Subject: four-axis SCARA arm for our assembly cells

We build table-top cells that assemble connectors and small switches. We need a table-mounted SCARA pick and place arm, about 1,000 a year. It should cost no more than €6,500 to make, or our customers will stay with manual benches.

Reach is 600 mm, vertical stroke 210 mm and payload 5.5 kg. The arm also presses parts home with up to 343 N. It must serve everything between 180 and 600 mm from its axis over a 190° sweep, bring the tool face down to 200 mm above the table, and turn the tool 270° either way. We need 6.5 m/s at full stretch, 1 m/s vertically, 1,000°/s of tool rotation, and ±0.02 mm repeatability.

Two fitters carry it, so 50 kg at most. The footprint is 230 x 400 mm without plugs, and the guard roof is 1,100 mm above the table. The cell has no room for a drive cabinet. Only our motion controller stands outside; it talks over IEEE 1394 and has a two-channel stop. When the stop opens, drive torque must go without relying on software, and the tool must not drop.

The table has four M12 threads on a 160 mm square and two 8 mm dowels. Tools have four M6 screws on a 50 mm circle, a 6 mm dowel and a 41.15 mm spigot. Near the tool we need two 6 mm and three 4 mm air lines, 20 signal wires and a fieldbus, all fed from the base end.

Supply is 230 V single-phase, 1,450 W at peak, plus 24 V. The halls are dry, up to 40 °C; IP20 will do.

We know your works: presses, welding, lathes, mills, laser, tube bending and finishing, with forges, foundries of every kind, moulders, extruders, sintering houses and electronics assemblers within a day's drive.

**Design reasoning**

**What the brief asks of the axes**

At 600 mm, ±0.02 mm is 33 µrad. The 343 N push gives 343 × 0.6 = 206 N m of tilt at the shoulder and 343 × 0.275 = 94 N m at the elbow. Stretched, with 5.5 kg, I estimate 4.7 kg m² about the shoulder: payload 2.0, outer link with drives 2.1, quill 0.3, inner link 0.3.

**Layout decisions**

1. **Only the quill lifts.** Lifting the whole arm would move about 23 kg, or 226 N of weight. Quill and payload are about 6.3 kg, or 62 N.

2. **Links of 325 and 275 mm.** They add to 600 mm. With the elbow at 150° the tool comes in to 163 mm. The shoulder turns ±105°.

3. **The elbow motor sits on the elbow.** Moving its 1.12 kg into the base would save 1.12 × 0.325² = 0.12 kg m², under 3%, and would cost a belt through the shoulder.

4. **The amplifiers form the back of the base.** With no cabinet allowed, they need a cooled wall. A black casting with nine fins closes the base's rear opening and carries the power modules on milled seats. It hooks into a groove and has one M6 screw, so it comes off as a unit.

5. **The lines go over the arm.** Fifteen lines make a bundle 32 mm across. The shoulder's wave generator has a 35 mm hub round a 19 mm shaft, so a central passage would need a larger hollow reducer and an offset motor. A 40 mm corrugated conduit arches from shoulder housing to outer link instead. Collars at both ends turn with it, so it bends but does not twist.

**Turning the links without backlash**

6. **Strain wave reducers.** A planetary gear with one arcminute of play would lose 0.17 mm at the tool. The units' crossed roller bearings also carry the links.

| Axis | Drive | Speed | Rated / peak |
|---|---|---|---|
| Shoulder | 750 W, 80:1 | 386°/s, motor 5,147 rpm | 118 / 180 N m |
| Elbow | 400 W, 50:1 | 720°/s, motor 6,000 rpm | 39 / 80 N m |
| Lift | 200 W, 1.5:1 belt, 20 mm lead | 1.1 m/s, motor 4,950 rpm | 240 / 343 N |
| Roll | 100 W, two belts, 14.4:1 | 1,200°/s, motor 2,880 rpm | 4.2 / 12 N m |

At 3,000 rpm the shoulder motor gives 2.39 N m; × 80 × 0.7 efficiency is 134 N m, above the reducer's 118. The elbow's 1.27 N m gives 44 against 39. At 180 N m the shoulder reaches full speed in 6.74 × 4.7 / 180 = 0.18 s, before rotor inertia and the power cap. Both reducers run in oil, which allows 7,000 and 7,500 rpm at their inputs.

The tilting moment loads the worst of eight M8 shoulder screws with 4 × 206 / (8 × 0.055) = 1.9 kN, and the worst M6 at the elbow with 1.1 kN. Preloads of about 17 and 9 kN, usual in class 8.8, cover both.

7. **The elbow reducer sinks into the inner link.** Its output bears 42 mm below the elbow's rim, so only 3 mm separates that rim from the outer link.

**One shaft that lifts and rolls**

8. **A hollow 20 mm ball screw spline.** A separate screw beside a spline shaft would need a yoke and a wider tower. Here the upper nut lifts and the lower one rolls. When the tool rolls, the lift motor must follow, or the quill would climb.

The quill's 415 mm length follows from 21 mm in the flange, 6 and 15 mm buffers, 220 mm of travel, 135 mm over both nuts, a 13 mm collar and the circlip.

Rated lift is 0.637 × 1.5 × 2π / 0.02 × 0.8 = 240 N. Pressing with 343 N is 1.4 times that, for short periods. This axis carries the weight, so its motor has a spring-applied brake. With the screw nut held, the weight still tries to turn the quill with 62 × 0.02 / 2π = 0.2 N m, or 0.014 N m at the roll motor. Friction in belts and motor can't be relied on to hold that, so the roll motor has a spring-applied brake too, of 0.3 N m. It makes the motor 36 mm longer, which still leaves over 50 mm under the hood's roof. A short lead from the lift brake's plug feeds it.

9. **The upper nut's deck floats.** Two fixed nuts would bend the quill if their seats disagreed. The deck can shift 0.25 mm each way on four pillars until the quill has lined the nuts up; then it is tightened.

**Stopping when control is lost**

10. **Two relays, one per stop channel.** One channel also feeds the gate supply, the other releases the power modules, so either removes torque without a processor. With the brakes on one relay alone, they would stay fed when only the other channel opens, and the tool would drop. Their feed therefore runs through contacts of both relays in series. Further relays short the shoulder, elbow and roll motors through resistors. I estimate 35° of run-on at the shoulder and 65° at the elbow.

11. **Urethane stops just past the ranges.** Two pads on the base stop the inner link; a ring on a steel post stops the outer link. The post's top also takes the lifting eye.

**Making 1,000 a year within €6,500**

The cost aim rules out milled links: the inner link's billet would weigh 0.469 × 0.144 × 0.096 m × 2,700 = 17.5 kg, most of it chips. It also rules out pressure dies, whose tools 1,000 parts a year repay slowly.

- Base, inner link: A356 sand castings, because their closed rooms need cores.
- Outer link, rear cover, harness lid, chassis: A356 gravity die castings. They are open trays with draft, milled only on their joint and fitting faces.
- Hood with quill tower: moulded ABS in final colour. A thermoformed sheet would thin badly in so deep a tower.
- Stop pads and ring (TPU), trim band and grommets (TPE): moulded.
- Nut deck, idler frame and bridge, harness support, clamps: laser-cut 6061 plate, then milled or drilled.
- Motor plates: laser-cut, bent steel with jack screws for belt tension; the slots are in the roll motor's plate and, for the lift motor, in the deck.
- Caps, panel, tongue and labels: laser-cut sheet.
- Motor adapter, posts, pillars, collar (6061), eye seat, tool flange and idler shaft (steel): turned.
- Three large pulleys: sawn from toothed bar, so no teeth are cut here.
- Three FR4 boards: bought etched and placed.
- Bought complete: motors, reducers, quill with nuts, belts, small pulleys, bearings, seals, conduit, fittings and connectors.

**Lines and leads**

The conduit carries seven motor leads, five air tubes, the signal cable, the fieldbus and an earth. A grommet in a two-part clamp holds them at each end. Loops behind the clamps let lid and rear cover lift 60 mm with everything plugged in. Encoder leads end on a board that stays in the base with its battery, so positions survive removal of the chassis.

**Order of assembly**

1. Build shoulder motor, adapter and reducer on the bench; lower them into the base.
2. Fit stop pads, inner link and elbow stop.
3. On the bench, fit the outer link's elbow drive, spline nut, idler, roll motor and floating deck.
4. Wind the quill in from below, tighten the deck, fit buffers and flange, tension the belts.
5. Bolt the outer link on from below.
6. Fit the harness support, fill the shoulder with oil, clamp and plug in the harness, and close lid and rear cover.
7. Fit the interface board, plug in and hook on the chassis, test, then fit the hood.

Oil is filled under the harness lid and beside the elbow motor. It drains through a hose behind the chassis and through the elbow's lower cap.

**Check against the brief**

The model below still lacks the moved ports and a plug in the quill's bore. They hold up its release.

- Reach 600 mm, stroke 210 mm: met.
- Payload 5.5 kg: met by the lift, 62 N against 240 N rated; cycle heating of the links' drives to be worked out and tested.
- Pressing 343 N: met by the lift drive for short periods, in all (240 / 343)² = 49% of the time, less what lifting takes; the reducers' moment ratings are to be confirmed with the supplier.
- 180 to 600 mm over 190°: met, 163 to 600 mm over 210°, with the elbow on the suitable side.
- Tool face at 200 mm: met, 177 mm. Tool turn 270°: met, 360°.
- 6.5 m/s: met, 6.74 × 0.6 + 12.57 × 0.275 = 7.5 m/s. Lift 1.1 m/s and roll 1,200°/s: met.
- ±0.02 mm: to be tested.
- 50 kg: met, 41 kg.
- Footprint 230 x 400 mm: met, 201 x 341 mm.
- Height 1,100 mm: met, about 985 mm. The conduit stands highest when its ends are closest, 296 mm apart.
- Table and tool interfaces: met in pattern, four 14 mm holes on 160 mm and four M6 on 50 mm. The brief doesn't place the dowels; the buyer must confirm where they sit.
- Air, signals, fieldbus: number of lines met, with 25 signal poles; place missed. The ports are on the rear cover, 278 to 322 mm from the tool's axis, so the last stretch is left to the user. They must move onto the hood by the quill tower; a way for their lines past the lift motor, with slack to lift the hood, has to be worked out.
- No cabinet, IEEE 1394, 230 V and 24 V: met, with the amplifiers in the base and an inlet or socket for each on its panel.
- Stop and brake: torque removal met by circuit; holding not yet shown. The lift's brake must hold 0.2 / 1.5 = 0.13 N m, and its torque has still to be specified. Either channel alone takes the feed from both brakes, and the roll's brake holds 0.3 N m against 0.014 N m. Each channel's opening is to be tested. The amplifier's mains side and the motor-shorting relays are so far only calculated.
- 1,450 W peak: not yet shown, despite a cap. Without it, at full speed and peak torque the shoulder alone would draw 180 × 6.74 / 0.7 = 1,733 W, and both links together (180 × 6.74 + 80 × 12.57) / 0.7 = 3,170 W, before the motors' own losses. The amplifiers therefore cut the links' torque so that the four motors take at most 1,300 W in all. With 5% allowed for losses in rectifier and power modules, that is 1,300 / 0.95 = 1,368 W from the mains, only 82 W under the limit, so those losses must be calculated. The top speeds stay, but the run-up takes longer; the longer cycle has to be worked out, and the draw tested. 40 °C: to be tested.
- IP20: missed at the quill, whose open 14 mm bore lets the 12.5 mm probe in under the hood and needs a plug. The drain hole in the elbow's lower cap is as wide, but has no electrics behind it. The rest is to be tested.
- €6,500: not costed; every part has to be priced before release. Castings with little milling, bar-stock pulleys and standard drives serve it.

Trade-offs I accept: the elbow motor has no speed in reserve. Belt tensioning means removing the hood's eight screws.

Two hazards stay open. Near the shoulder's limits, folding inward would drive the outer link into the shoulder housing, so the buyer's controller must bar those poses, and limit the speed near them because of the run-on. An axis close to its end when power fails still hits its stop. At full speed the shoulder brings ½ × 4.7 × 6.74² = 107 J, before rotor inertia; pads, ring and links have to be calculated for such blows, and the pads thickened if they fall short.

design.py (build123d, millimetres) builds the pieces and their assembly, and ends with product, the parts list, where each made piece names the folder of its shop programs. Its other words: bodies: what moves as one, the first standing still; joins: how the copies of a body hold; joints: a tree, each at 0 in the pose drawn; stops: copies that meet at the end of a range; couples: gears, screws, belts and cables; cables: drawn only; order: each copy with the way it comes from, and how far; show: about six seconds of the product at work; stands: false if it is held, hung or bolted down; mounted: what a wall, door or bench holds; yearly: how many are made in a year; spec: the ratings, loads, sizes and flows of such a product; drives: what moves each axis; tools: tool points with their payload; unit: two parts of one bought reducer or screw. Part 1 of 5:

FILE: design.py
"""Four-axis SCARA robot with its amplifiers in the base: 600 mm reach, 210 mm stroke, 5.5 kg payload."""

import math
from collections import namedtuple
from functools import cache
from types import SimpleNamespace as Sizes

from build123d import *


# ---------------------------------------------------------------- axes
INNER_LENGTH, OUTER_LENGTH, STROKE = 325, 275, 210
JOINTS = ("Shoulder", "Elbow", "Lift", "Roll")
SHOULDER_ANGLE, ELBOW_ANGLE = -25, -77
SHOULDER_RANGE, ELBOW_RANGE, ROLL_RANGE = 105, 150, 360
INNER_Z, OUTER_Z, FLANGE_Z = 341, 438, 387  # undersides above the table
OVERTRAVEL = 5  # from each end of the stroke to its stop

# ---------------------------------------------------------------- shop sizes
DRAFT, SAND_DRAFT, DIE_DRAFT = 1.5, 1.1, 2
LEAD_IN = 0.5  # chamfer of seats and spigots
EDGE_BREAK = 0.4  # of cut edges that a hand meets
CAST_FILLET = 2.5
SPOT_FACE = 2  # depth of a screw's seat in a casting
SLIP, WIDE_SLIP = 0.04, 0.1  # play of a small and of a large spigot in its seat
PITCH = {3: 0.5, 4: 0.7, 5: 0.8, 6: 1, 8: 1.25, 10: 1, 12: 1, 16: 1, 40: 1.5}  # fine from M10 on
CLEAR = {3: 3.4, 4: 4.5, 5: 5.5, 6: 6.6, 8: 9}
CAP_HEAD = {3: (5.5, 2.5), 4: (7, 3), 5: (8.5, 4), 6: (10, 5), 8: (13, 6)}  # ISO 4762: head, key
WASHERS = {"ISO7089 M4": (4.3, 9, 0.8), "ISO7089 M6": (6.4, 12, 1.6), "ISO7089 M8": (8.4, 16, 1.6), "large washer ISO7093 M3": (3.2, 9, 0.8),
           "washer ISO7094 M5": (5.5, 18, 2), "wide washer 6.4 x 30 x 3": (6.4, 30, 3), "wide washer 3.2 x 12 x 1.2": (3.2, 12, 1.2)}  # bore, outside, thickness
LOCK_WASHER = (4.1, 7.6, 0.9)  # DIN 127 B, pressed flat
END_WASHERS = {3: "wide washer 3.2 x 12 x 1.2", 5: "washer ISO7094 M5", 6: "wide washer 6.4 x 30 x 3"}
CAP, BUTTON = "ISO4762", "ISO7380"
DRILL_POINT, STANDOFF_STUD, LUG_THICK, LUG_TAIL = 140, 6, 0.8, 12
REAM_STOCK, REAM_RUN = 0.2, 1  # the drill before a reamer is so much thinner, and goes so much deeper

# ---------------------------------------------------------------- bought drives
# Strain wave units, from the circular spline's mounting face toward the output. They run in oil; rpm is the most that their input may then have.
SHOULDER_GEAR = Sizes(size=32, ratio=80, od=138, spline=14, flange=8, circle=125, count=12, screw=6, pilot=100, teeth=81, hub=35, cup=38, body=113, top=52, out_d=80, out=56, out_circle=55, out_screw=8, torque=118, rpm=7000)
ELBOW_GEAR = Sizes(size=25, ratio=50, od=107, spline=10, flange=7, circle=96, count=8, screw=5, pilot=80, teeth=63, hub=28, cup=30, body=86, top=41, out_d=63, out=45, out_circle=42, out_screw=6, torque=39, rpm=7500)
GEAR_PILOT, OUTPUT_PILOT, OUTPUT_SCREWS, OUTPUT_THREAD, RING_CORD, LIP_SEAL, CUP_WALL = 3, 2.5, 8, 13, 2, 4, 1
OIL_WAY, OIL_PLUG, OIL_RING, PLUG_ROOM = 1.5, (6, 8), (6.2, 10, 1), 14  # the gap behind a unit's pilot leads the oil to a plug
# The shoulder's oil stands on a lip seal in the adapter, which runs on the hardened and ground hub of the wave generator.
INPUT_SEAL, SEAL_SINK, SEAL_WEB_BORE, HUB_LEAD_IN = (SHOULDER_GEAR.hub, 52, 7), 0.3, 44, (1.5, 4)
WEEP_X, WEEP_SIZE, WEEP_DEPTH = 39, (16, 5, 2.4), 5  # what passes that seal runs off the motor's face through this slot
FILLER_TUBE, OIL_BORE, DRAIN_HOSE = (6, 10, 90), 3, 6  # the tube's thread, flats and length
DRAIN_FITTING, DRAIN_CAP, HOSE_GRIP = (10, 18), (10, 18), 15  # push-in parts: diameter and length, and how far the hose goes in
P_CLIP = Sizes(d=DRAIN_CAP[0], width=10, thick=1.2, hole=4.4, screw=13, end=18)
# AC servo motors, from the mounting face.
SHOULDER_MOTOR = Sizes(watts=750, frame=80, flange=7, stack=73, brake=0, encoder=24, pilot=70, circle=90, screw=6, screws=4, screw_length=16, shaft=19, reach=40, key=(6, 25), end_screw=(6, 12))
ELBOW_MOTOR = Sizes(watts=400, frame=60, flange=8, stack=64, brake=0, encoder=22, pilot=50, circle=70, screw=5, screws=4, screw_length=16, shaft=14, reach=30, key=(5, 16), end_screw=(5, 12))
LIFT_MOTOR = Sizes(watts=200, frame=60, flange=6, stack=48, brake=40, encoder=22, pilot=50, circle=70, screw=4, screws=4, screw_length=10, shaft=14, reach=30, key=(5, 16), end_screw=(5, 12))
ROLL_MOTOR = Sizes(watts=100, frame=40, flange=6, stack=47, brake=36, encoder=22, pilot=30, circle=46, screw=4, screws=2, screw_length=10, shaft=8, reach=25, key=(3, 14), end_screw=(3, 8))
MOTOR_PILOT, SHAFT_COLLAR, HUB_OVERHANG, MOTOR_SOCKET = 3, 8, 0.5, 12

# ---------------------------------------------------------------- base: origin on the shoulder axis, on the table
BASE_BACK, BASE_HALF, BASE_WALL, BASE_FLOOR, BASE_DECK = -188, 100, 9, 12, 14
FOOT_FRONT, FOOT_BULGE, FOOT_HEIGHT, FOOT_CORNER = 96, 12, 25, 6
COLUMN_R, COLUMN_TOP, COLUMN_BACK, BOX_FRONT, WAIST_BLEND, FOOT_BLEND, EDGE_BLEND = 65, 236, -89, -108, 16, 5, 2.5
HEAD_R, HEAD_FOOT, HEAD_TOP, HEAD_CORNER, HEAD_CORNER_R = 92, 281, 338, 16, 22
TOWER_HALF, TOWER_TOP, TOWER_NOSE_R, TOWER_BLEND = 92, 435, 70, 3
STOP_ANGLE, STOP_FACE = 108, 81.5  # the tower's front faces lie along the link at its hard stop, so far from the axis
PAD_ALONG, PAD_Z, PAD_R, PAD_TAIL, PAD_THICK, PAD_FLOOR = 98, 385, 20, 14, 10, 1.5  # the pad stands 6 mm over its screw's head
PAD_CORES, PAD_CORE = ((9, 4.5), (7, 13), (-2, 13), (-10, 8.5), (-13, 0)), (5, 6)  # holes in its back
BOLT_SQUARE, BOLT_HOLE, BOLT_SEAT = 160, 14, 24.6  # mates with four M12 cap screws on ISO 7089 washers of 24 mm
DOWEL_X, DOWEL_SEAT = 45, (8, 12)  # mates with two 8 mm dowels
BONDING_X = -45  # mates with the user's M8 earth screw and toothed washer; the paint is masked round it
RATING_AT, RATING_SIZE = (-149, 32), (68, 46, 2)
EXTRA_STOPS = ((-52, 78), (-86, 78))  # for the optional stops of the shoulder
HATCH_HALF, HATCH_SILL, HATCH_HEAD, HATCH_RIM = 80, 24, 411, 14
GROOVE_AT, GROOVE_WIDTH, GROOVE_DEPTH, GROOVE_HALF, GROOVE_R = 4.8, 3.97, 5, 38, 20
GUIDE_PIN, GUIDE_PINS, GUIDE_PLAY, CHASSIS_LIFT = (6, 24), ((50, 423), (-50, 423)), 0.2, 6.5  # they centre the chassis, and stop it when it is lifted out of the groove
SHELF_Z, SHELF_THICK, SEAT_D, WELL_D, WELL_BOSS_R = 294, 26, 110, 140, 84
SHAFT_X, SHAFT_SIZE = -145, (40, 80, 10)  # the harness's way up
SUPPORT_SCREWS = ((-162, 56), (-122, 52))
INTERFACE_X, INTERFACE_Z, INTERFACE_HOLES = -122, 86, (124, 34)
ADAPTER_FLANGE, ADAPTER_SPIGOT, ADAPTER_DRAIN, CLOCK_PIN = 14, 8, (-46.5, 0), (4, 24)
BASE_EARTH, EARTH_THREAD = (62, 38), 9
DRAIN_CLIP_AT = (-62, 38)  # the drain hose ends here, behind the hatch

# ---------------------------------------------------------------- inner link: origin on the shoulder axis, at its underside
LINK_R, LINK_HEIGHT, LINK_CREASE, LINK_BEVEL, LINK_WALL, LINK_RISE, LINK_RISE_FROM = 72, 91, 69, 5, 6, 1.7, -30
LINK_FLOOR = 14  # bolted to each reducer
STOP_RIB = (8, 48, 3)  # stiffens each side wall where it meets a stop pad; half its length lies inside the link
CAP_D, CAP_THICK, CAP_SINK, CAP_CIRCLE, CAP_PAD, ACCESS_D = 99, 1.52, 4.5, 88, 10, 76
ELBOW_CAP_Z = 16
ELBOW_RIM_D, ELBOW_RIM_TOP = 124, 94
EYE_X, EYE_BOSS_D, EYE_BOSS_TOP = 145, 60, 96
BUMPER_D, BUMPER_HEIGHT, SEAT_POST, SEAT_RIM, SEAT_RIM_THICK = 57, 16, 24, 40, 3
SEAT_SINK, SEAT_COLUMN, SEAT_THREAD, SEAT_SCREW_Z, SEAT_SCREW_WELL = 40, 40, 16, 16, 18  # the post's socket, in a column that joins the link's roof to its floor
EYE_OUTER, EYE_WIRE, EYE_SHANK = 34, 6.5, 13
BADGE_X, BADGE_Z, BADGE_SIZE, BADGE_THICK = 195, 42, (107, 35, 5), 0.76

# ---------------------------------------------------------------- outer link and hood: origin on the elbow axis, at the link's underside
ARM_REAR_R, ARM_SIDE_R, ARM_CORNER_R, ARM_CORNER_Y, ARM_NOSE_R, ARM_NOSE = 74, 1200, 16, 27, 300, 322
ARM_BELLY = ((0, 13), (4, 9.5), (22, 4), (54, 0))  # height, and how far the side stands in from the widest line
ARM_WIDEST, ARM_WALL, ARM_FLOOR = ARM_BELLY[-1][0], 5, 6
SEAM_Z, SEAM_SLOPE, BAND_HEIGHT = 73, 3, 6
BAND_LIP = Sizes(thick=1.5, height=3, play=0.2)
HOOD_WALL, COVER_X, COVER_LEAN, COVER_GAP, COVER_DECK = 3.5, 14.5, 3, 0.6, 6
LEDGE_Z, LEDGE_IN = 160, 11  # the low rear end that takes the conduit
STEP_X, STEP_HALF, STEP_SPLAY, STEP_BLEND = 20, 54, 32, 40
ROOF = ((0, 231), (160, 222), (330, 195))  # x, z
BEVEL_ANGLE, BEVEL_Z, BEVEL_IN, BEVEL_SLOPE = 18, 208, 3.8, 5
TURRET_BACK, TURRET_FRONT, TURRET_BACK_HALF, TURRET_FRONT_HALF, TURRET_CORNER = 231, 309, 45, 35, 21
TURRET_FOOT, TURRET_NECK, TURRET_TOP, TURRET_DRAFT, TURRET_BEVEL, TURRET_BLEND = 180, 428, 450, 0.6, 12, 4
ROOF_SCREW, ROOF_WELL = (208, 30), 10
SNOUT_D, SNOUT_DROP, SNOUT_BORE = 52, 17, 42
NOSE_HOLES_Y, NOSE_PADS = 25, (((8, 16), 10.5), ((49,), 2.5))  # for a camera bracket: each pad's hole heights, and how far it lies behind the nose
BELLY_HOLES = ((135, 34), (160, 34))  # equipment pad
HOOD_SCREWS_X, COVER_SCREW_X, COVER_SCREW_ANGLE, RIM_SCREW_UP = (20, 153, 297), 1, 145, 9
LUG_WIDTH, LUG_REACH, LUG_PLAY = 12, 10, 0.3
ELBOW_PAD, ELBOW_PAD_R, ELBOW_FILLER = 20, 58, (0, -36.5)
ARM_EARTH, COVER_EARTH, COVER_BOSS_D, EARTH_BOSS = ((10, 37), (-10, 37)), (4, 31.5), 9, 13
ELBOW_CONDUIT_X = -18
COVER_AIR = {6: ((-1, -50), (-19, -47)), 4: ((-1, -32), (-35, -38), (-46, -24))}
COVER_SOCKET, COVER_BUS = (-13, 42), (-45, 24)

# ---------------------------------------------------------------- lift and roll drives, in the outer link's coordinates
BELT_PITCH, BELT_BACK, BELT_LAND, BELT_TOOTH, TOOTH_R, TIP_ROUND = 3, 0.8, 0.38, 1.14, 0.9, 0.25  # mates with round-toothed GT3 belts
LIFT_BELT = Sizes(small=40, large=60, teeth=133, width=9, z=72)
FIRST_BELT = Sizes(small=20, large=72, teeth=130, width=9, z=37.5)
SECOND_BELT = Sizes(small=18, large=72, teeth=100, width=15, z=52)
QUILL_D, QUILL_BORE, QUILL_LENGTH, LEAD = 20, 14, 415, 20
NUT_D, NUT_FACE, NUT_CIRCLE, NUT_THREAD, NUT_BALL_ROWS, SPLINE_NUT_LENGTH, SCREW_NUT_LENGTH = 40, 17, 31, 11, (-15, 0), 62, 48
NUT_RING_D, NUT_RING_LENGTH, NUT_FLANGE_D, NUT_FLANGE, NUT_RING_CIRCLE, NUT_SCREWS = 56, 21, 72, 6, 64, 6
SPLINE_SEAT_Z, PULLEY_WEB, SPLINE_PULLEY_SINK, SCREW_PULLEY_SINK = 34, 11, 8, 2
BOSS_TOP, PILLARS = 52, ((112, 50), (219, 44))
PILLAR = Sizes(d=14.3, height=41, spigot=9, sink=3, play=WIDE_SLIP, screw=5)
DECK_Z, DECK_THICK, DECK_BACK, DECK_NOSE_R, DECK_WINDOW, KEY_HOLE = BOSS_TOP + PILLAR.height, 9.53, 104, 38, (68, 63, 7), 7
DECK_FLOAT = 0.5  # play of the deck on its pillars: the quill lines the two nuts up before the deck's screws are tightened
PLATE_THICK, PLATE_BEND, PLATE_TAB, TAB_WIDTH, SLOT_TRAVEL = 4.76, 4.8, 20, 14, 4
LIFT_PLATE = Sizes(back=-33, front=31, half=48, slots=(20, 41), tab=52, tab_y=35, jack=7.5)
ROLL_PLATE = Sizes(back=-26, front=20, half=57, slots=(11, 46), tab=25, tab_y=50, jack=9)
IDLER_BEARING, IDLER_RACE, IDLER_TOP, IDLER_SPAN, KEEPER_Y = (8, 22, 7), 12.5, 29, 33, 14  # the pulleys lie in the span between its two bearings
FRAME_PLAN, FRAME_THICK, FRAME_SCREW_Y = ((16, 14, 8), (7, 48, 6), (-54, 48, 6)), 9.53, 41
ANVIL_X, ANVIL_D, FRAME_WINDOW = -32, 12, (24, 50, 6)
IDLER_POST, IDLER_POST_X = Sizes(d=11.1, height=IDLER_SPAN - 0.5, spigot=8, sink=2.5, play=SLIP, screw=4), -14
BRIDGE_PLAN, BRIDGE_THICK, BELT_WAY_Y, BELT_WAY, BELT_WAY_DEPTH = ((15, 8, 8), (-10.5, 48, 4), (-20.5, 48, 4)), 7.94, 23, (56, 14, 5), 3.5
WHEEL_WIDTH, WHEEL_HUB, IDLER_HUB_D, IDLER_HEAD, IDLER_THREAD, IDLER_KEY = 11, 3, 12, 2, 8.5, (3, 28)
PULLEY_RIM, PULLEY_PLAY = 1, 1  # of the bought small pulleys
COLLAR_HEIGHT, LOWER_BUFFER, UPPER_BUFFER = 13, (21, 36, 15), (21, 36, 6)  # bore, outside, thickness
EXTERNAL_CIRCLIP_T = 1.2  # ring thickness
EXTERNAL_CIRCLIP_LUG = 4  # height of the lugs, across the ring
EXTERNAL_CIRCLIP_B = 2.6  # ring's width opposite the gap
EXTERNAL_CIRCLIP_HOLE = 2  # plier holes
EXTERNAL_CIRCLIP_WIDE = 4  # width of a lug, along the ring
EXTERNAL_CIRCLIP_GROOVE = 19  # groove diameter
EXTERNAL_CIRCLIP_GAP = 3.6  # gap between the lugs, fitted
EXTERNAL_CIRCLIP_SLOT = 1.3  # groove width; mates with a ring of DIN 471

# ---------------------------------------------------------------- tool flange: mates with tools on four M6 at 50 mm, a 6 mm dowel and a 41.15 mm spigot
FLANGE_D, FLANGE_THICK, FLANGE_HEIGHT, FLANGE_CIRCLE, FLANGE_RECESS, FLANGE_RECESS_DEPTH, FLANGE_SEAT = 63, 10, 29, 50, 41.15, 4, 8
HUB_D, SLIT, CLAMP_X, CLAMP_NOTCH, CLAMP_NOTCH_R, CLAMP_CUT_Z, CLAMP_SCREWS_Z = 40, 1.6, 15, 8, 3.4, 11.5, (17.2, 24.8)
DOG_SCREW, DOG_POINT, DOG_TIP_R, DOG_Z = (6, 12), (4, 3), 7.5, 21  # ISO 4028; its point stands in a cross hole of the quill

# ---------------------------------------------------------------- shoulder housing: origin on the shoulder axis, at each piece's underside
HOUSING_BACK, HOUSING_FRONT, HOUSING_HALF, HOUSING_FRONT_HALF, HOUSING_BACK_R, HOUSING_FRONT_R = -184, 67, 72, 62, 20, 42
SUPPORT_THICK, LID_HEIGHT, LID_WALL, LID_EDGE = 12.7, 59, 4, 6
LID_POSTS = ((-142, 52), (-36, 46))
LID_EQUIPMENT = ((-18, 25), (18, 25))  # equipment pad
SUPPORT_EARTH, LID_EARTH_Y = ((-10, 22), (-10, 38)), 34
LID_AIR = {6: ((42, 38), (24, 38)), 4: ((36, 17), (19, 17), (2, 17))}  # y, height
LID_SOCKET, LID_BUS = (-19, 38), (-30, 17)
LAMP_X, DISPLAY_Z, BUTTON_Z = 41, 19, 41
CONDUIT_X, CONDUIT_D, CONDUIT_BORE, CONDUIT_SPRING, CONDUIT_CROWN = -91, 40, 34, 672, 920
RIB_PITCH, RIB_ROOT_D = 5, 35  # the conduit's half-round corrugations
BASE_SWIVEL_RANGE, ARM_SWIVEL_RANGE = 92, 168  # so far the conduit turns each fitting's collar over the links' ranges
FITTING_D, FITTING_HEIGHT, FITTING_FLANGE_D, FITTING_FLANGE, FITTING_CIRCLE, FITTING_CUP = 52, 56, 86, 10, 70, 30
FITTING_FLATS, FITTING_HEX, LATCH_WINDOW, LATCH_ROWS = 48, 14, (34, 9), (12, 27)
SWIVEL_STEM = 11
# Under each end of the conduit two jaws squeeze a grommet onto the lines; the fixed jaw's tail is screwed to the casting
JAW = Sizes(bore=36, outside=45, thick=7.94, ears=(24, 52, 2), screws=22, tail=(78, 30, 4), feet=(33, 9), boss=12, thread=8.5)
GROMMET_D, GROMMET_FLANGE, GROMMET_GRIP = 37.5, (40, 1.5), 0.6
# Flanged panel parts: flange, screw distance, cut-out, and the body behind it. The D-subs have the shell sizes E, A and B of IEC 60807-3.
DSUB_E = Sizes(flange=(31, 12.5), screws=25, cut=(20.5, 11.4), body=(19.3, 10.7), deep=12)
DSUB_A = Sizes(flange=(39, 12.5), screws=33.3, cut=(28.8, 11.4), body=(27.5, 10.7), deep=12)
DSUB_B = Sizes(flange=(53, 12.5), screws=47, cut=(42.5, 11.4), body=(41.3, 10.7), deep=12)
LINK_PORTS = Sizes(flange=(44, 13), screws=37, cut=(30, 10), body=(29.4, 9.4), deep=14)  # mates with two six-pole plugs of IEEE 1394
MAINS_INLET = Sizes(flange=(44, 36), screws=36, cut=(28.6, 33.6), body=(28, 33), deep=50)  # mates with a C13 connector of IEC 60320
DISPLAY = Sizes(flange=(38, 22), screws=31, cut=(23, 17), body=(22.4, 16.4), deep=12)
CUT_CORNER, SOCKET_FLANGE, STEM_LENGTH = 2.5, 1, 14
# Round panel parts: thread, hexagon, nose, and the hollow in it.
AIR = {6: Sizes(thread=12, flats=14, nose=13, height=15, edge=2, mouth=6, deep=29), 4: Sizes(thread=10, flats=12, nose=10, height=13, edge=1, mouth=4, deep=27)}
BUS_SOCKET = Sizes(thread=12, flats=15, nose=12, height=14, edge=0.5, mouth=9, deep=9)
SUPPLY_SOCKET = Sizes(thread=16, flats=20, nose=18, height=14, edge=1, mouth=14, deep=10)
LAMP = Sizes(thread=12, flats=0, nose=16, height=16, edge=5, mouth=0)
RELEASE_BUTTON = Sizes(thread=12, flats=14, nose=10, height=7, edge=1, mouth=0)

# ---------------------------------------------------------------- amplifier chassis: origin on the table under its joint face; x across, y up, z out to the rear
CHASSIS_HALF, CHASSIS_BOTTOM, CHASSIS_TOP, CHASSIS_SHOULDER, CHASSIS_CROWN_HALF, CHASSIS_CHIN = 92, 6, 434, 412, 78, 14
TRAY_DEPTH, TRAY_WALL, TRAY_SILL, TRAY_HEAD = 21, 6, 42, 409
FIN_TIP, FIN_COUNT, FIN_ROOT = 45, 9, 7
FIN_FOOT, FIN_HEAD, CHEEK_FOOT, GUSSET_HEAD = 130, 388, 36, 404  # where the tips begin and end
KEEP_WIDTH, KEEP_FOOT, KEEP_DEPTH, KEEP_SCREW = 72, 404, 36, 420  # the block round its one screw
TONGUE_SIZE, TONGUE_THICK, TONGUE_SCREWS, TONGUE_SPACER = (80, 24, 3), 3.04, (25, 3), 5
TONGUE_Z = HATCH_SILL - GROOVE_DEPTH + TONGUE_SIZE[1] / 2  # it stands on the groove's floor
CHASSIS_EARTH_X, CHASSIS_EARTH_Z = (-48, -60, -72), 33  # for the leads from the inlet, to the panel and to the base
PANEL_Z, PANEL_SIZE, PANEL_THICK, PANEL_WINDOW, PANEL_SCREWS = 83, (156, 78, 4), 3.04, (134, 66, 8), (146, 62)
PANEL = Sizes(earth=(-54, 20), logic=(-50, -12), mains=(-8, -12), link=(-8, 20), serial=(42, -20), safety=(42, 20), signals=(42, 0))

# ---------------------------------------------------------------- boards: origin in the middle of the underside, x across, y up
BOARD_THICK = 1.6
AMPLIFIER_SIZE, AMPLIFIER_Z, AMPLIFIER_SINK, MODULE_SINK = (150, 276, 3), 266, 2.5, 11
AMPLIFIER_SCREWS = ((-69, -132), (69, -132), (69, -66), (69, 132))
MODULE_X, MODULE_ROWS, MODULE_SIZE, MODULE_SCREWS = 13, (-40, 8, 56, 104), (22, 44.4, 5.4), (19.55, -19.75)  # mates with the SDIP-25L case
MODULE_PINS_X, MODULE_PIN_ROWS, MODULE_POWER_PINS = MODULE_X + 0.85, 25.2, (0, 6.5, 11.2, 15.9, 20.6)  # its pin rows lie off the line of its screws
RESISTORS = {(55, -67): 180, (-12, -128): 0}  # each braking resistor's screw, and the way that its leads point
RECTIFIERS = {(-14, -108): 0}
HEAT_SENSORS, SENSOR_SEAT, SENSOR_TAIL = {(-8, -16): 180, (-29, -118): 180}, 10, 13  # beside the two hardest worked modules, and beside resistor and rectifier
HEAT_PAD = 0.1  # between each power part and its milled seat
CASE_SINK = MODULE_SINK - HEAT_PAD
# Flat cases that are screwed to the chassis: size, their raised seat, and from the screw, their middle and where their leads rise.
TO_247 = Sizes(size=(21, 16, 5), seat=(21, 16, 3), middle=4.3, reach=19.5, leads=(5.45,))
GBU = Sizes(size=(18.6, 22, 3.5), seat=(21, 36, 3), middle=5.4, reach=18, leads=(2.54, 7.62))  # its seat runs into the next resistor's
LEAD_SHOULDER, LEAD_TIP = 3, 1.4  # widths of their leads under the board, and in it
CONTROL_SIZE, CONTROL_AT, CONTROL_LIFT = (84, 210, 3), (-33, 33), 25
CONTROL_POSTS = ((-69, -66), (-69, 132), (-8, -66), (-8, 132))  # on the amplifier board
STACK_AT, STACK_SIZE = (-66, 64), (5, 25.4)
INTERFACE_SIZE, CELL_AT = (136, 72, 3), (14, -22)
# Kinds of header and plug. ends: their length beyond the outer poles.
POWER = Sizes(name="header and plug, 400 V 12 A", pitch=7.62, rows=1, ends=9.6, width=9, height=22)
SUPPLY = Sizes(name="latching header and plug, 7 A", pitch=3.96, rows=1, ends=4, width=8.5, height=16.5)
UPRIGHT = Sizes(name="keyed header and plug, 3 A", pitch=2.5, rows=1, ends=5, width=6, height=10)
SIDE_ENTRY = Sizes(name="keyed side-entry header and plug, 3 A", pitch=2.5, rows=1, ends=5, width=14, height=6)
RIBBON = Sizes(name="keyed box header and ribbon plug, 1 A", pitch=2.54, rows=2, ends=10.2, width=9, height=16)
Plug = namedtuple("Plug", "board at kind poles turn coded", defaults=(0, 0))
MOTOR_PLUG_X, CONTROL_PLUG_X, HARNESS_PLUG_Y = 58, 34, 31
# Each lead fits its own header only: by kind, by the number of poles, or by the pole that has a coding key.
PLUGS = {
    "Mains": Plug("Amplifier", (-31, -131), POWER, 2, 90),
    **{f"{joint} motor": Plug("Amplifier", (MOTOR_PLUG_X, y), POWER, 4, coded=k) for k, (joint, y) in enumerate(zip(JOINTS, MODULE_ROWS), 1)},
    "Logic": Plug("Control", (CONTROL_PLUG_X, -82), SUPPLY, 2),
    "Link": Plug("Control", (CONTROL_PLUG_X, -30), RIBBON, 10),
    "Trunk": Plug("Control", (CONTROL_PLUG_X, 49), RIBBON, 24),
    "Signals": Plug("Control", (-CONTROL_PLUG_X, -68), RIBBON, 26),
    "Safety": Plug("Control", (-CONTROL_PLUG_X, -2), UPRIGHT, 5),
    "Serial": Plug("Control", (-CONTROL_PLUG_X, 62), UPRIGHT, 3),
    "Heat sensor": Plug("Control", (-CONTROL_PLUG_X, -34), UPRIGHT, 4),
    "Interface": Plug("Interface", (-48, -8), RIBBON, 24),
    **{name: Plug("Interface", (x, HARNESS_PLUG_Y), SIDE_ENTRY, poles, 90) for name, x, poles in (
        ("Shoulder encoder", -52, 10), ("Elbow encoder", -24.5, 9), ("Roll encoder", -0.5, 7), ("Lift encoder", 22, 8), ("Brake", 38.5, 2), ("Status", 53, 6))},
}
CELL_D, CELL_LENGTH, HOLDER_SIZE, HOLDER_WALL = 14.5, 50.5, (57, 17, 11.5), 1.5

# Hexagon parts: thread, across flats, height.
IDLER_NUT, EARTH_NUT, LAMP_NUT, INLET_NUT, FITTING_NUT = (6, 10, 5.2), (4, 7, 3.2), (12, 17, 4), (16, 19, 3), (40, 46, 5)
LID_POST, ROOF_POST, BOARD_POST, JACK_POST = (4, 7, LID_HEIGHT - LID_WALL), (4, 7, 105), (3, 5.5, CONTROL_LIFT), (3, 5, 5)
ROOF_SEAT = DECK_Z + DECK_THICK + ROOF_POST[2] + HOOD_WALL

# A set of like holes in a face whose z points out of the metal. kind: drill, ream, tap, or bore (flat floor, lead-in). above: metal over the face that goes too.
Holes = namedtuple("Holes", "face at d depth kind through above", defaults=("drill", False, 0))
# A rounded rectangular opening, size (width, height, corner radius).
Window = namedtuple("Window", "face at size depth")


# ================================================================ features
def tan(degrees):
    return math.tan(math.radians(degrees))


def polar(radius, degrees, centre=(0, 0)):
    return (centre[0] + radius * math.cos(math.radians(degrees)), centre[1] + radius * math.sin(math.radians(degrees)))


def circle_of(diameter, count, first=0, centre=(0, 0)):
    return [polar(diameter / 2, first + 360 * k / count, centre) for k in range(count)]


def both_sides(half):
    """Points on the +y side, then their mirror images on the way back."""
    return [*half, *[(x, -y, *rest) for x, y, *rest in reversed(half) if y]]


def corners(width, height, centre=(0, 0)):
    return [(centre[0] + x, centre[1] + y) for x, y in both_sides([(-width / 2, height / 2), (width / 2, height / 2)])]


def upper(z, x=0):
    """A face that looks up."""
    return Plane((x, 0, z), x_dir=(1, 0, 0), z_dir=(0, 0, 1))


def under(z, x=0):
    """A face that looks down."""
    return Plane((x, 0, z), x_dir=(1, 0, 0), z_dir=(0, 0, -1))


def sloped(x, z, fall):
    """A plane through x, z that falls toward +x."""
    return Plane((x, 0, z), x_dir=(1, 0, -tan(fall)), z_dir=(tan(fall), 0, 1))


def outline(points, plane=Plane.XY):
    """A polygon on a plane; a third number rounds that corner."""
    with BuildSketch(plane) as sketch:
        with BuildLine():
            Polyline(*[p[:2] for p in points], close=True)
        make_face()
        for x, y, radius in (p for p in points if len(p) == 3):
            fillet(sketch.vertices().sort_by_distance((x, y, 0))[0], radius)
    return sketch.sketch


def rounded(size, plane=Plane.XY, at=((0, 0),)):
    with BuildSketch(plane) as sketch:
        with Locations(*at):
            RectangleRounded(*size)
    return sketch.sketch


def discs(diameter, plane=Plane.XY, at=((0, 0),)):
    with BuildSketch(plane) as sketch:
        with Locations(*at):
            Circle(diameter / 2)
    return sketch.sketch


def hexagon(flats, plane=Plane.XY):
    return outline(circle_of(flats / math.cos(math.pi / 6), 6), plane)


def trapezium(back, front, inset, plane):
    """A plan between two ends, each (x, half width, corner radius), moved in evenly."""
    lean = (front[1] - back[1]) / (front[0] - back[0])
    side = inset * math.hypot(1, lean)
    return outline(both_sides([(x + way * inset, half + way * inset * lean - side, radius - inset) for (x, half, radius), way in ((front, -1), (back, 1))]), plane)


def turned(*profile):
    """A solid of revolution about z, from points (radius, z)."""
    with BuildPart() as body:
        revolve(outline(profile, Plane.XZ), Axis.Z)
    return body.part


def ring(bore, outside, bottom, top):
    return turned((bore / 2, bottom), (outside / 2, bottom), (outside / 2, top), (bore / 2, top))


def boss(diameter, tip, root, draft=DIE_DRAFT):
    """A cone that widens from its tip to its root."""
    return turned((0, tip), (diameter / 2, tip), (diameter / 2 + abs(tip - root) * tan(draft), root), (0, root))


def creases(part, least=20):
    """The edges of a part at which its faces meet at more than that angle."""
    sides = {}
    for face in part.faces():
        for edge in face.edges():
            sides.setdefault(edge, []).append(face.normal_at(edge @ 0.5))
    return [edge for edge, normals in sides.items() if len(normals) == 2 and normals[0].get_angle(normals[1]) > least]


def blended(body, end):
    """A pocket's body with the edges of its lower (0) or upper (-1) end rounded."""
    with BuildPart() as pocket:
        add(body)
        fillet(pocket.edges().group_by(Axis.Z)[end], CAST_FILLET)
    return pocket.part


def spots(holes, lift=0):
    """The place of each hole of a set, so far above its face."""
    return [holes.face.location * Pos(x, y, lift) for x, y in holes.at]


def cutter(holes):
    """What one hole or window of a set takes away."""
    if isinstance(holes, Window):
        with BuildPart() as window:
            extrude(rounded(holes.size), -holes.depth)
        return window.part
    r, top, end = holes.d / 2, holes.above + 1, -holes.depth
    if holes.kind == "bore":
        mouth = [(r, top)] if holes.above else [(r + LEAD_IN, 0), (r, -LEAD_IN)]
        return turned((0, mouth[0][1]), *mouth, (r, end), (0, end))
    wall = [(r, holes.above), (r, end)]
    if holes.kind == "tap" and not holes.through:
        r, end = r - PITCH[holes.d] / 2, end - 2 * PITCH[holes.d]
        wall += [(r, -holes.depth), (r, end)]
    if holes.kind == "ream" and not holes.through:
        r, end = r - REAM_STOCK / 2, end - REAM_RUN
        wall += [(r, -holes.depth), (r, end)]
    return turned((0, holes.above), *wall, (0, end - (0 if holes.through else r / tan(DRILL_POINT / 2))))


def machine(cuts):
    """Takes sets of holes and windows out of the part in hand."""
    tools = []
    for cut in cuts.values():
        tool = cutter(cut)
        tools += [place * tool for place in spots(cut)]
    add(tools, mode=Mode.SUBTRACT)


def pitch_radius(teeth):
    return teeth * BELT_PITCH / (2 * math.pi)


def centres(belt):
    """The distance at which a belt is taut on its two pulleys."""
    small, large = pitch_radius(belt.small), pitch_radius(belt.large)
    straight = (belt.teeth * BELT_PITCH - math.pi * (small + large)) / 4
    return straight + math.sqrt(straight**2 - (large - small) ** 2 / 2)


UP, DOWN, MIDDLE = (0, 0, 1), (0, 0, -1), [(0, 0)]
IDLER_X = OUTER_LENGTH - centres(SECOND_BELT)
ROLL_X = IDLER_X - centres(FIRST_BELT)
LIFT_X = OUTER_LENGTH - centres(LIFT_BELT)
FRAME_SCREWS = both_sides([(0, FRAME_SCREW_Y), (LIFT_X - IDLER_X, FRAME_SCREW_Y)])
# The cables and tubes in the conduit: each one's diameter, and where it lies
RIM_LINES = list(zip((4.5, 4.5, 5, 4.5, 4.5, 5, 4, 7, 4, 5), circle_of(25, 10, 18)))
CORE_LINES = list(zip((6, 3, 6, 4), circle_of(11, 4)))
EARTH_LINE = (2.5, (0, 0))


# ================================================================ base
BACK_FACE = Plane((BASE_BACK, 0, 0), x_dir=(0, -1, 0), z_dir=(-1, 0, 0))
CLOCK_AT, CLOCK_REACH = (0, SHOULDER_GEAR.circle / 2), (CLOCK_PIN[1] - ADAPTER_FLANGE) / 2  # one pin in the adapter clocks it to the reducer and to the base
HOLDING_SCREWS = circle_of(SHOULDER_GEAR.circle, 2)  # they keep reducer and adapter together while the drive is lowered into its well


def stop_face(side):
    """Where a stop pad sits on the tower; x points outward along the face."""
    out, along = Vector(polar(1, side * (STOP_ANGLE - 90))), Vector(polar(1, side * STOP_ANGLE))
    return Plane(along * PAD_ALONG - out * STOP_FACE + Vector(0, 0, PAD_Z), x_dir=along, z_dir=out)


BASE_CUTS = {
    "bolt holes": Holes(under(0), corners(BOLT_SQUARE, BOLT_SQUARE), BOLT_HOLE, FOOT_HEIGHT, through=True),
    "bolt spot faces": Holes(upper(FOOT_HEIGHT), corners(BOLT_SQUARE, BOLT_SQUARE), BOLT_SEAT, SPOT_FACE, "bore", above=SPOT_FACE),
    "dowel seats": Holes(under(0), both_sides([(DOWEL_X, BOLT_SQUARE / 2)]), *DOWEL_SEAT, "ream"),
    "bonding thread": Holes(under(0), [(BONDING_X, -BOLT_SQUARE / 2)], 8, FOOT_HEIGHT - 1, "tap", True),
    "reducer well": Holes(upper(HEAD_TOP), MIDDLE, WELL_D, HEAD_TOP - SHELF_Z, "bore", above=0.5),
    "adapter seat": Holes(upper(SHELF_Z), MIDDLE, SEAT_D, ADAPTER_SPIGOT + 2, "bore", True, 0.5),
    "reducer threads": Holes(upper(SHELF_Z), circle_of(SHOULDER_GEAR.circle, SHOULDER_GEAR.count, 15), SHOULDER_GEAR.screw, 16, "tap"),
    "clocking hole": Holes(upper(SHELF_Z), [CLOCK_AT], CLOCK_PIN[0] + 0.2, CLOCK_REACH + 1),
    "extra stop threads": Holes(upper(HEAD_TOP - EXTRA_STOPS[0][1] * tan(SAND_DRAFT)), both_sides(EXTRA_STOPS), 8, BASE_DECK - 1, "tap", True, 0.2),
    "support threads": Holes(upper(TOWER_TOP), both_sides(SUPPORT_SCREWS), 6, BASE_DECK, "tap", True),
    "chassis thread": Holes(BACK_FACE, [(0, KEEP_SCREW)], 6, 13, "tap"),
    "guide pin seats": Holes(BACK_FACE, GUIDE_PINS, GUIDE_PIN[0], GUIDE_PIN[1] / 2, "ream"),
    "interface threads": Holes(BACK_FACE.offset(BASE_BACK - INTERFACE_X), corners(*INTERFACE_HOLES, (0, INTERFACE_Z)), 4, 8, "tap"),
    "earth thread": Holes(BACK_FACE.offset(BASE_BACK - INTERFACE_X), [BASE_EARTH], 4, EARTH_THREAD, "tap"),
    "clip thread": Holes(BACK_FACE.offset(BASE_BACK - INTERFACE_X), [DRAIN_CLIP_AT], 4, 9, "tap"),
    "left pad thread": Holes(stop_face(1), MIDDLE, 4, BASE_WALL + 0.5, "tap", True),
    "right pad thread": Holes(stop_face(-1), MIDDLE, 4, BASE_WALL + 0.5, "tap", True),
}


def flare_plan(z, share, back, inset=0):
    """The base cut level, a share of the way from column to head: a round front with straight flanks."""
    r, corner = COLUMN_R + share * (HEAD_R - COLUMN_R) - inset, Vector(BOX_FRONT, COLUMN_R + share * (BASE_HALF - COLUMN_R) - inset)
    x, y = polar(r, math.degrees(math.atan2(corner.Y, corner.X) - math.acos(r / corner.length)))
    with BuildSketch(upper(z)) as plan:
        with BuildLine():
            Polyline(*both_sides([(x, y), (back, y + (corner.Y - y) * (back - x) / (corner.X - x))]))
            ThreePointArc((x, -y), (r, 0), (x, y))
        make_face()
    return plan.sketch


def flared_column(bottom, share, inset=0):
    levels = ((bottom, 0), (COLUMN_TOP + inset / 3, 0), (COLUMN_TOP + inset / 3 + share * (HEAD_FOOT - COLUMN_TOP), share))
    with BuildPart() as column:
        loft([flare_plan(*level, BOX_FRONT - 40, inset) for level in levels], ruled=True)
        fillet([e for e in column.edges() if abs(e.center().Z - levels[1][0]) < 0.1 and e.center().X > BOX_FRONT], WAIST_BLEND + 4)
    return column.part


def box_plan(z, back, inset=0):
    """The rear box with its splayed front corners, drawn wider than the base."""
    run, rise = BOX_FRONT - COLUMN_BACK, BASE_HALF - COLUMN_R
    return outline(both_sides([*[(COLUMN_BACK - 1.15 * inset + k * run, COLUMN_R + k * rise) for k in (-1, 3)], (back, COLUMN_R + 3 * rise)]), upper(z))


def head_prism(bottom, top, back, inset=0):
    with BuildPart() as head:
        extrude(flare_plan(bottom, 1, back, inset), top - bottom, dir=UP)
        Box(1000, 2 * (BASE_HALF - inset), 1000, mode=Mode.INTERSECT)
    return head.part


def tower_plan(z, inset, back):
    lean = STOP_ANGLE - 90
    nose, half = -(STOP_FACE + inset) / math.cos(math.radians(lean)), TOWER_HALF - inset
    return outline(both_sides([(nose, 0, TOWER_NOSE_R), (nose - half * tan(lean), half, 5), (back, half)]), upper(z))


def ridged(top):
    """Seen from the front: a top that falls to both sides of the parting, for draft."""
    half = BASE_HALF + 5
    eaves = top - half * tan(SAND_DRAFT)
    return outline([(-half, -20), (half, -20), (half, eaves), (0, top, 600), (-half, eaves)], Plane.YZ)


@cache
def base_form(stock=0):
    """The outside of the base, with stock on its sole, back and top."""
    back, shoulder = BASE_BACK - stock, HEAD_TOP - HEAD_CORNER
    with BuildPart() as waisted:  # column, box and foot with their blends, larger than the base all round
        add(flared_column(-10, 2.4))
        extrude(box_plan(-10, back - 10), waisted.part.bounding_box().size.Z - 1, dir=UP)
        fillet([waisted.edges().sort_by_distance((COLUMN_BACK, side * COLUMN_R, 100))[0] for side in (1, -1)], WAIST_BLEND)
        extrude(ridged(FOOT_HEIGHT), 300, both=True)
        fillet([e for e in creases(waisted.part) if abs(e.center().Z - FOOT_HEIGHT) < 4 and BOX_FRONT - 30 < e.center().X < HEAD_R], FOOT_BLEND)
    with BuildPart() as tower:
        extrude(tower_plan(shoulder - 20, 0, back), TOWER_TOP + stock - shoulder + 20, dir=UP)
    with BuildPart() as form:
        add(head_prism(-stock, HEAD_TOP + 1, back))
        extrude(ridged(HEAD_TOP), 300, both=True, mode=Mode.INTERSECT)
        with BuildSketch(upper(-stock)) as foot:
            with BuildLine():
                flanks = Polyline(*both_sides([(FOOT_FRONT, BASE_HALF), (back, BASE_HALF)]))
                ThreePointArc(flanks @ 0, (FOOT_FRONT + FOOT_BULGE, 0), flanks @ 1)
            make_face()
            fillet(foot.vertices().group_by(Axis.X)[-1], FOOT_CORNER)
        extrude(amount=2 * FOOT_HEIGHT, dir=UP)
        add(waisted.part, mode=Mode.INTERSECT)
        fillet([e for e in creases(form.part) if e.center().Z > 1 and e.center().X > back + 1], EDGE_BLEND)
        add(tower.part)
        fillet([e for e in creases(form.part) if abs(e.center().Z - HEAD_TOP) < 3 and e.center().X > back + 1], TOWER_BLEND)
        corner = [(BASE_BACK - 10, shoulder - 30), (BASE_BACK + HEAD_CORNER / 4, HEAD_TOP - HEAD_CORNER / 4, HEAD_CORNER_R), (BASE_BACK + HEAD_CORNER + 30, HEAD_TOP + 10), (BASE_BACK - 10, HEAD_TOP + 10)]
        extrude(outline(corner, Plane.XZ), BASE_HALF + 5, both=True, mode=Mode.SUBTRACT)
        add(tower.part)  # only the ledges beside the tower are rounded off
    return form.part

@cache
def base_room(stock=0, prints=1):
    """The core: column, rear box and tower, open at the hatch, the well and the harness shaft."""
    rim, ceiling = BASE_BACK + HATCH_RIM, HEAD_TOP - BASE_DECK
    seat = SHELF_Z - ADAPTER_SPIGOT - 1
    with BuildPart() as room:
        add(flared_column(0, 2.4, BASE_WALL))
        extrude(box_plan(0, rim - 5, BASE_WALL), HEAD_TOP, dir=UP)
        add(head_prism(BASE_FLOOR, ceiling, rim, BASE_WALL), mode=Mode.INTERSECT)
        fillet([e for e in creases(room.part) if e.center().Z < ceiling - 1], CAST_FILLET)
        extrude(tower_plan(ceiling - 1, BASE_WALL, rim), TOWER_TOP - BASE_DECK - ceiling + 1, dir=UP)
        add(ring(2 * (COLUMN_R - BASE_WALL) + 1, 2 * WELL_BOSS_R, SHELF_Z - SHELF_THICK, HEAD_TOP), mode=Mode.SUBTRACT)
        add(ring(0, WELL_D, seat, HEAD_TOP), mode=Mode.SUBTRACT)
        add(turned((0, seat), (SEAT_D / 2 - stock, seat), (SEAT_D / 2 - stock, SHELF_Z + stock), (WELL_D / 2 - stock, SHELF_Z + stock), (WELL_D / 2 - stock, HEAD_TOP + prints), (0, HEAD_TOP + prints)))
        extrude(rounded((2 * HATCH_HALF, HATCH_HEAD - HATCH_SILL, 8), BACK_FACE.offset(prints), [(0, (HATCH_SILL + HATCH_HEAD) / 2)]), HATCH_RIM + prints, dir=(1, 0, 0))
        extrude(rounded(SHAFT_SIZE, upper(TOWER_TOP + prints, SHAFT_X)), BASE_DECK + prints, dir=DOWN)
        extrude(discs(16, BACK_FACE, [(0, KEEP_SCREW)]), HATCH_RIM + 6, dir=(1, 0, 0), mode=Mode.SUBTRACT)
        add([place * boss(12, stock, -28) for name in ("interface threads", "earth thread", "clip thread") for place in spots(BASE_CUTS[name])], mode=Mode.SUBTRACT)
    return room.part


def make_base():
    with BuildPart() as base:
        add(base_form())
        chamfer([e for e in creases(base.part, 80) if min(e.center().Z, TOWER_TOP - e.center().Z, e.center().X - BASE_BACK) < 0.1], EDGE_BREAK)  # round sole, top and back
        add(base_room(), mode=Mode.SUBTRACT)
        with BuildSketch(BACK_FACE.offset(-GROOVE_AT)):  # the groove in the sill takes the chassis's tongue
            with Locations((0, HATCH_SILL - GROOVE_DEPTH + GROOVE_R)):
                SlotCenterToCenter(2 * GROOVE_HALF, 2 * GROOVE_R)
        extrude(amount=-GROOVE_WIDTH, mode=Mode.SUBTRACT)
        machine(BASE_CUTS)
        chamfer([base.edges().sort_by_distance((x, y, HEAD_TOP))[0] for x, y in both_sides(EXTRA_STOPS)], EDGE_BREAK)
    return base.part


def make_stop_pad():
    with BuildPart() as pad:
        with BuildSketch():
            with BuildLine():
                nose = ThreePointArc((0, PAD_R), (-PAD_R, 0), (0, -PAD_R))
                FilletPolyline(nose @ 1, (PAD_TAIL, -PAD_R), (PAD_TAIL, PAD_R), nose @ 0, radius=3)
            make_face()
        extrude(amount=PAD_THICK, taper=5)
        fillet(pad.edges().group_by(Axis.Z)[-1], 1.5)
        add(turned((0, 0), (CLEAR[4] / 2, 0), (CLEAR[4] / 2, PAD_FLOOR), (4.5, PAD_FLOOR), (5, PAD_THICK), (0, PAD_THICK)), mode=Mode.SUBTRACT)
        extrude(discs(PAD_CORE[0], at=both_sides(PAD_CORES)), PAD_CORE[1], taper=3, mode=Mode.SUBTRACT)
    return pad.part


def motor_holes(motor):
    return circle_of(motor.circle, motor.screws, 45)


def ring_seat(unit):
    """Diameter and depth of the step that squeezes the O-ring round a reducer's or motor's pilot by a quarter."""
    return unit.pilot + 2.7 * RING_CORD, 0.75 * RING_CORD


BATH_FLOOR = ADAPTER_FLANGE - GEAR_PILOT - OIL_WAY  # the drain opens in it
SEAL_SEAT_Z = BATH_FLOOR - SEAL_SINK - INPUT_SEAL[2]
ADAPTER_CUTS = {
    "reducer holes": Holes(under(0), BASE_CUTS["reducer threads"].at, CLEAR[SHOULDER_GEAR.screw], ADAPTER_FLANGE, through=True),
    "motor threads": Holes(under(-ADAPTER_SPIGOT), motor_holes(SHOULDER_MOTOR), SHOULDER_MOTOR.screw, 11, "tap"),
    "holding threads": Holes(under(0), HOLDING_SCREWS, 4, ADAPTER_FLANGE, "tap", True),
    "pin seat": Holes(under(0), [(CLOCK_AT[0], -CLOCK_AT[1])], CLOCK_PIN[0], ADAPTER_FLANGE, "ream", True),
    "drain thread": Holes(under(-ADAPTER_SPIGOT), [ADAPTER_DRAIN], OIL_PLUG[0], ADAPTER_SPIGOT + BATH_FLOOR, "tap", True),
    "weep slot": Window(under(-ADAPTER_SPIGOT), [(WEEP_X, 0)], WEEP_SIZE, WEEP_DEPTH),
}


def make_motor_adapter():
    """Its web is the floor of the oil bath and holds the input seal; the room between that and the motor stays dry"""
    spigot, rim, bore, pilot = (SEAT_D - WIDE_SLIP) / 2, SHOULDER_GEAR.od / 2, SHOULDER_MOTOR.pilot / 2, SHOULDER_GEAR.pilot / 2
    low, top, seal, web, (step_d, step) = -ADAPTER_SPIGOT, ADAPTER_FLANGE, INPUT_SEAL[1] / 2, SEAL_WEB_BORE / 2, ring_seat(SHOULDER_GEAR)
    with BuildPart() as adapter:
        add(turned((web, 0), (bore, 0), (bore, low + LEAD_IN), (bore + LEAD_IN, low),
                   (spigot - LEAD_IN, low), (spigot, low + LEAD_IN), (spigot, 0), (rim, 0), (rim, top - LEAD_IN), (rim - LEAD_IN, top),
                   (step_d / 2, top), (step_d / 2, top - step), (pilot, top - step), (pilot, BATH_FLOOR),
                   (seal + LEAD_IN, BATH_FLOOR), (seal, BATH_FLOOR - 3 * LEAD_IN), (seal, SEAL_SEAT_Z), (web, SEAL_SEAT_Z)))
        machine(ADAPTER_CUTS)
    return adapter.part


# ================================================================ inner link
SHOULDER_FACE = SHELF_Z + ADAPTER_FLANGE + SHOULDER_GEAR.out - INNER_Z  # where the reducers' outputs bear
ELBOW_FACE = OUTER_Z - ELBOW_GEAR.out - INNER_Z
UNDER_EYE = (EYE_X - LINK_RISE_FROM) * tan(LINK_RISE)
LINK_CUTS = {
    "shoulder pocket": Holes(under(0), MIDDLE, SHOULDER_GEAR.body + 5, SHOULDER_FACE - OUTPUT_PILOT, "bore", above=2),
    "shoulder pilot": Holes(under(SHOULDER_FACE - OUTPUT_PILOT), MIDDLE, SHOULDER_GEAR.out_d, OUTPUT_PILOT, "bore"),
    "shoulder cap seat": Holes(upper(LINK_HEIGHT), MIDDLE, CAP_D + 1, CAP_SINK, "bore"),
    "shoulder spot face": Holes(upper(SHOULDER_FACE + LINK_FLOOR + SPOT_FACE), MIDDLE, ACCESS_D - 4, SPOT_FACE, "bore", above=0.5),
    "shoulder holes": Holes(upper(SHOULDER_FACE + LINK_FLOOR), circle_of(SHOULDER_GEAR.out_circle, OUTPUT_SCREWS), CLEAR[SHOULDER_GEAR.out_screw], LINK_FLOOR, through=True),
    "shoulder plug hole": Holes(upper(SHOULDER_FACE + LINK_FLOOR), MIDDLE, PLUG_ROOM, LINK_FLOOR, through=True),
    "shoulder cap threads": Holes(upper(LINK_HEIGHT - CAP_SINK), circle_of(CAP_CIRCLE, 3), 4, CAP_PAD, "tap", True),
    "elbow pocket": Holes(upper(ELBOW_RIM_TOP, INNER_LENGTH), MIDDLE, ELBOW_GEAR.od + 5, ELBOW_RIM_TOP - ELBOW_FACE - OUTPUT_PILOT, "bore"),
    "elbow pilot": Holes(upper(ELBOW_FACE + OUTPUT_PILOT, INNER_LENGTH), MIDDLE, ELBOW_GEAR.out_d, OUTPUT_PILOT, "bore"),
    "elbow cap seat": Holes(under(ELBOW_CAP_Z - CAP_SINK, INNER_LENGTH), MIDDLE, CAP_D + 1, CAP_SINK, "bore", above=3),
    "elbow spot face": Holes(under(ELBOW_FACE - LINK_FLOOR - SPOT_FACE, INNER_LENGTH), MIDDLE, ACCESS_D - 4, SPOT_FACE, "bore", above=0.5),
    "elbow holes": Holes(under(ELBOW_FACE - LINK_FLOOR, INNER_LENGTH), circle_of(ELBOW_GEAR.out_circle, OUTPUT_SCREWS), CLEAR[ELBOW_GEAR.out_screw], LINK_FLOOR, through=True),
    "elbow plug hole": Holes(under(ELBOW_FACE - LINK_FLOOR, INNER_LENGTH), MIDDLE, PLUG_ROOM, LINK_FLOOR, through=True),
    "elbow cap threads": Holes(under(ELBOW_CAP_Z, INNER_LENGTH), circle_of(CAP_CIRCLE, 3), 4, CAP_PAD, "tap", True),
    "eye seat": Holes(upper(EYE_BOSS_TOP, EYE_X), MIDDLE, SEAT_POST, SEAT_SINK, "bore"),
    "seat screw well": Holes(under(UNDER_EYE, EYE_X), MIDDLE, SEAT_SCREW_WELL, SEAT_SCREW_Z - UNDER_EYE, "bore", above=1),
    "seat screw hole": Holes(under(SEAT_SCREW_Z, EYE_X), MIDDLE, CLEAR[8], EYE_BOSS_TOP - SEAT_SINK - SEAT_SCREW_Z, through=True),
}
SEAT_CUTS = {
    "screw thread": Holes(under(-SEAT_SINK), MIDDLE, 8, SEAT_THREAD, "tap"),
    "eye thread": Holes(upper(BUMPER_HEIGHT + SEAT_RIM_THICK), MIDDLE, 8, SEAT_THREAD, "tap"),
}


def link_plan(z, inset):
    with BuildSketch(upper(z, INNER_LENGTH / 2)) as plan:
        SlotCenterToCenter(INNER_LENGTH, 2 * (LINK_R - inset))
    return plan.sketch


@cache
def link_form(inset=0):
    """The outside of the inner link, parted at its crease, or the room inside it."""
    with BuildPart() as form:
        loft([link_plan(-5, inset + (LINK_CREASE + 5) * tan(DRAFT)), link_plan(LINK_CREASE, inset), link_plan(LINK_HEIGHT - inset, inset + LINK_BEVEL)], ruled=True)
        split(bisect_by=sloped(LINK_RISE_FROM, inset, -LINK_RISE))
        fillet(form.faces().sort_by(Axis.Z)[0].edges(), 4)
        fillet(form.edges().group_by(Axis.Z)[-1], 4)
    return form.part


@cache
def link_room(prints=1):
    """The core: over the shoulder's floor, along the link and under the elbow's floor."""
    with BuildPart() as room:
        add(link_form(LINK_WALL))
        add(ring(0, 2 * LINK_R - 8, -5, SHOULDER_FACE + LINK_FLOOR + SPOT_FACE), mode=Mode.SUBTRACT)
        add(ring(0, CAP_D + 8, LINK_HEIGHT - CAP_SINK - CAP_PAD, LINK_HEIGHT), mode=Mode.SUBTRACT)
        add(ring(0, ACCESS_D, LINK_CREASE, LINK_HEIGHT + prints))
        with Locations((INNER_LENGTH, 0)):
            add(ring(0, 2 * LINK_R - 8, ELBOW_FACE - LINK_FLOOR - SPOT_FACE, LINK_HEIGHT), mode=Mode.SUBTRACT)
            add(ring(0, CAP_D + 8, 0, ELBOW_CAP_Z + CAP_PAD), mode=Mode.SUBTRACT)
            add(ring(0, ACCESS_D, 5 - prints, ELBOW_CAP_Z + CAP_PAD + 1))
        extrude(discs(SEAT_COLUMN, upper(0, EYE_X)), LINK_HEIGHT, mode=Mode.SUBTRACT)
        fillet([e for e in creases(room.part) if abs(e.center().X - EYE_X) < SEAT_COLUMN and abs(e.center().Y) < SEAT_COLUMN], 2 * CAST_FILLET)
        extrude(rounded(STOP_RIB, at=both_sides([(PAD_ALONG, LINK_R)])), LINK_HEIGHT, mode=Mode.SUBTRACT)
    return room.part


def link_bosses():
    """The seat of the stop ring, and the raised rim round the elbow."""
    with BuildPart() as bosses:
        add([Pos(x, 0) * boss(d, top, LINK_HEIGHT - 1, 10) for x, d, top in ((EYE_X, EYE_BOSS_D - 2, EYE_BOSS_TOP), (INNER_LENGTH, ELBOW_RIM_D, ELBOW_RIM_TOP))])
        fillet([e for e in bosses.edges().filter_by(GeomType.CIRCLE) if e.center().Z > LINK_HEIGHT], 1)
    return bosses.solids()


def make_inner_link():
    with BuildPart() as link:
        add(link_form())
        add(link_bosses())
        add(link_room(), mode=Mode.SUBTRACT)
        machine(LINK_CUTS)
        belly = link.faces().filter_by(sloped(LINK_RISE_FROM, 0, -LINK_RISE)).sort_by(Axis.Z)[0]
        chamfer([e for mouth in belly.inner_wires() for e in mouth.edges()], EDGE_BREAK)
    return link.part


def make_access_cap():
    """Its middle hole passes the shoulder's filler tube, or the elbow's drain plug"""
    with BuildPart() as cap:
        extrude(discs(CAP_D), CAP_THICK)
        extrude(discs(CLEAR[4], at=LINK_CUTS["shoulder cap threads"].at), CAP_THICK, mode=Mode.SUBTRACT)
        Hole(PLUG_ROOM / 2)
    return cap.part


def make_stop_ring():
    """The urethane ring that the outer link meets just past the elbow's range."""
    post, r = SEAT_POST / 2, BUMPER_D / 2
    with BuildPart() as bumper:
        add(turned((post, 0), (r, 0), (r - 1, BUMPER_HEIGHT - 5, 4), (r - 5, BUMPER_HEIGHT, 2), (post, BUMPER_HEIGHT)))
        add(turned((post + 5, 0), (r - 6, 0), (r - 7, BUMPER_HEIGHT - 5, 1), (post + 5.5, BUMPER_HEIGHT - 5, 1)), mode=Mode.SUBTRACT)  # cored from below
    return bumper.part


def make_eye_seat():
    """The post of the elbow's stop. Its socket takes a blow, a screw of its own holds it down, and the eye bolt only screws into its top."""
    post, rim, top = (SEAT_POST - SLIP) / 2, SEAT_RIM / 2, BUMPER_HEIGHT + SEAT_RIM_THICK
    with BuildPart() as seat:
        add(turned((0, -SEAT_SINK), (post - LEAD_IN, -SEAT_SINK), (post, LEAD_IN - SEAT_SINK), (post, BUMPER_HEIGHT), (rim, BUMPER_HEIGHT), (rim, top - 1), (rim - 1, top), (0, top)))
        machine(SEAT_CUTS)
    return seat.part


def make_name_plate():
    with BuildPart() as plate:
        extrude(rounded(BADGE_SIZE), BADGE_THICK)
    return plate.part


def make_rating_plate():
    with BuildPart() as plate:
        extrude(rounded(RATING_SIZE), BADGE_THICK)
    return plate.part


def badge_face(side):
    half = LINK_R - (LINK_CREASE - BADGE_Z) * tan(DRAFT)
    return Plane((BADGE_X, side * half, BADGE_Z), x_dir=(-side, 0, 0), z_dir=(0, side, -tan(DRAFT)))
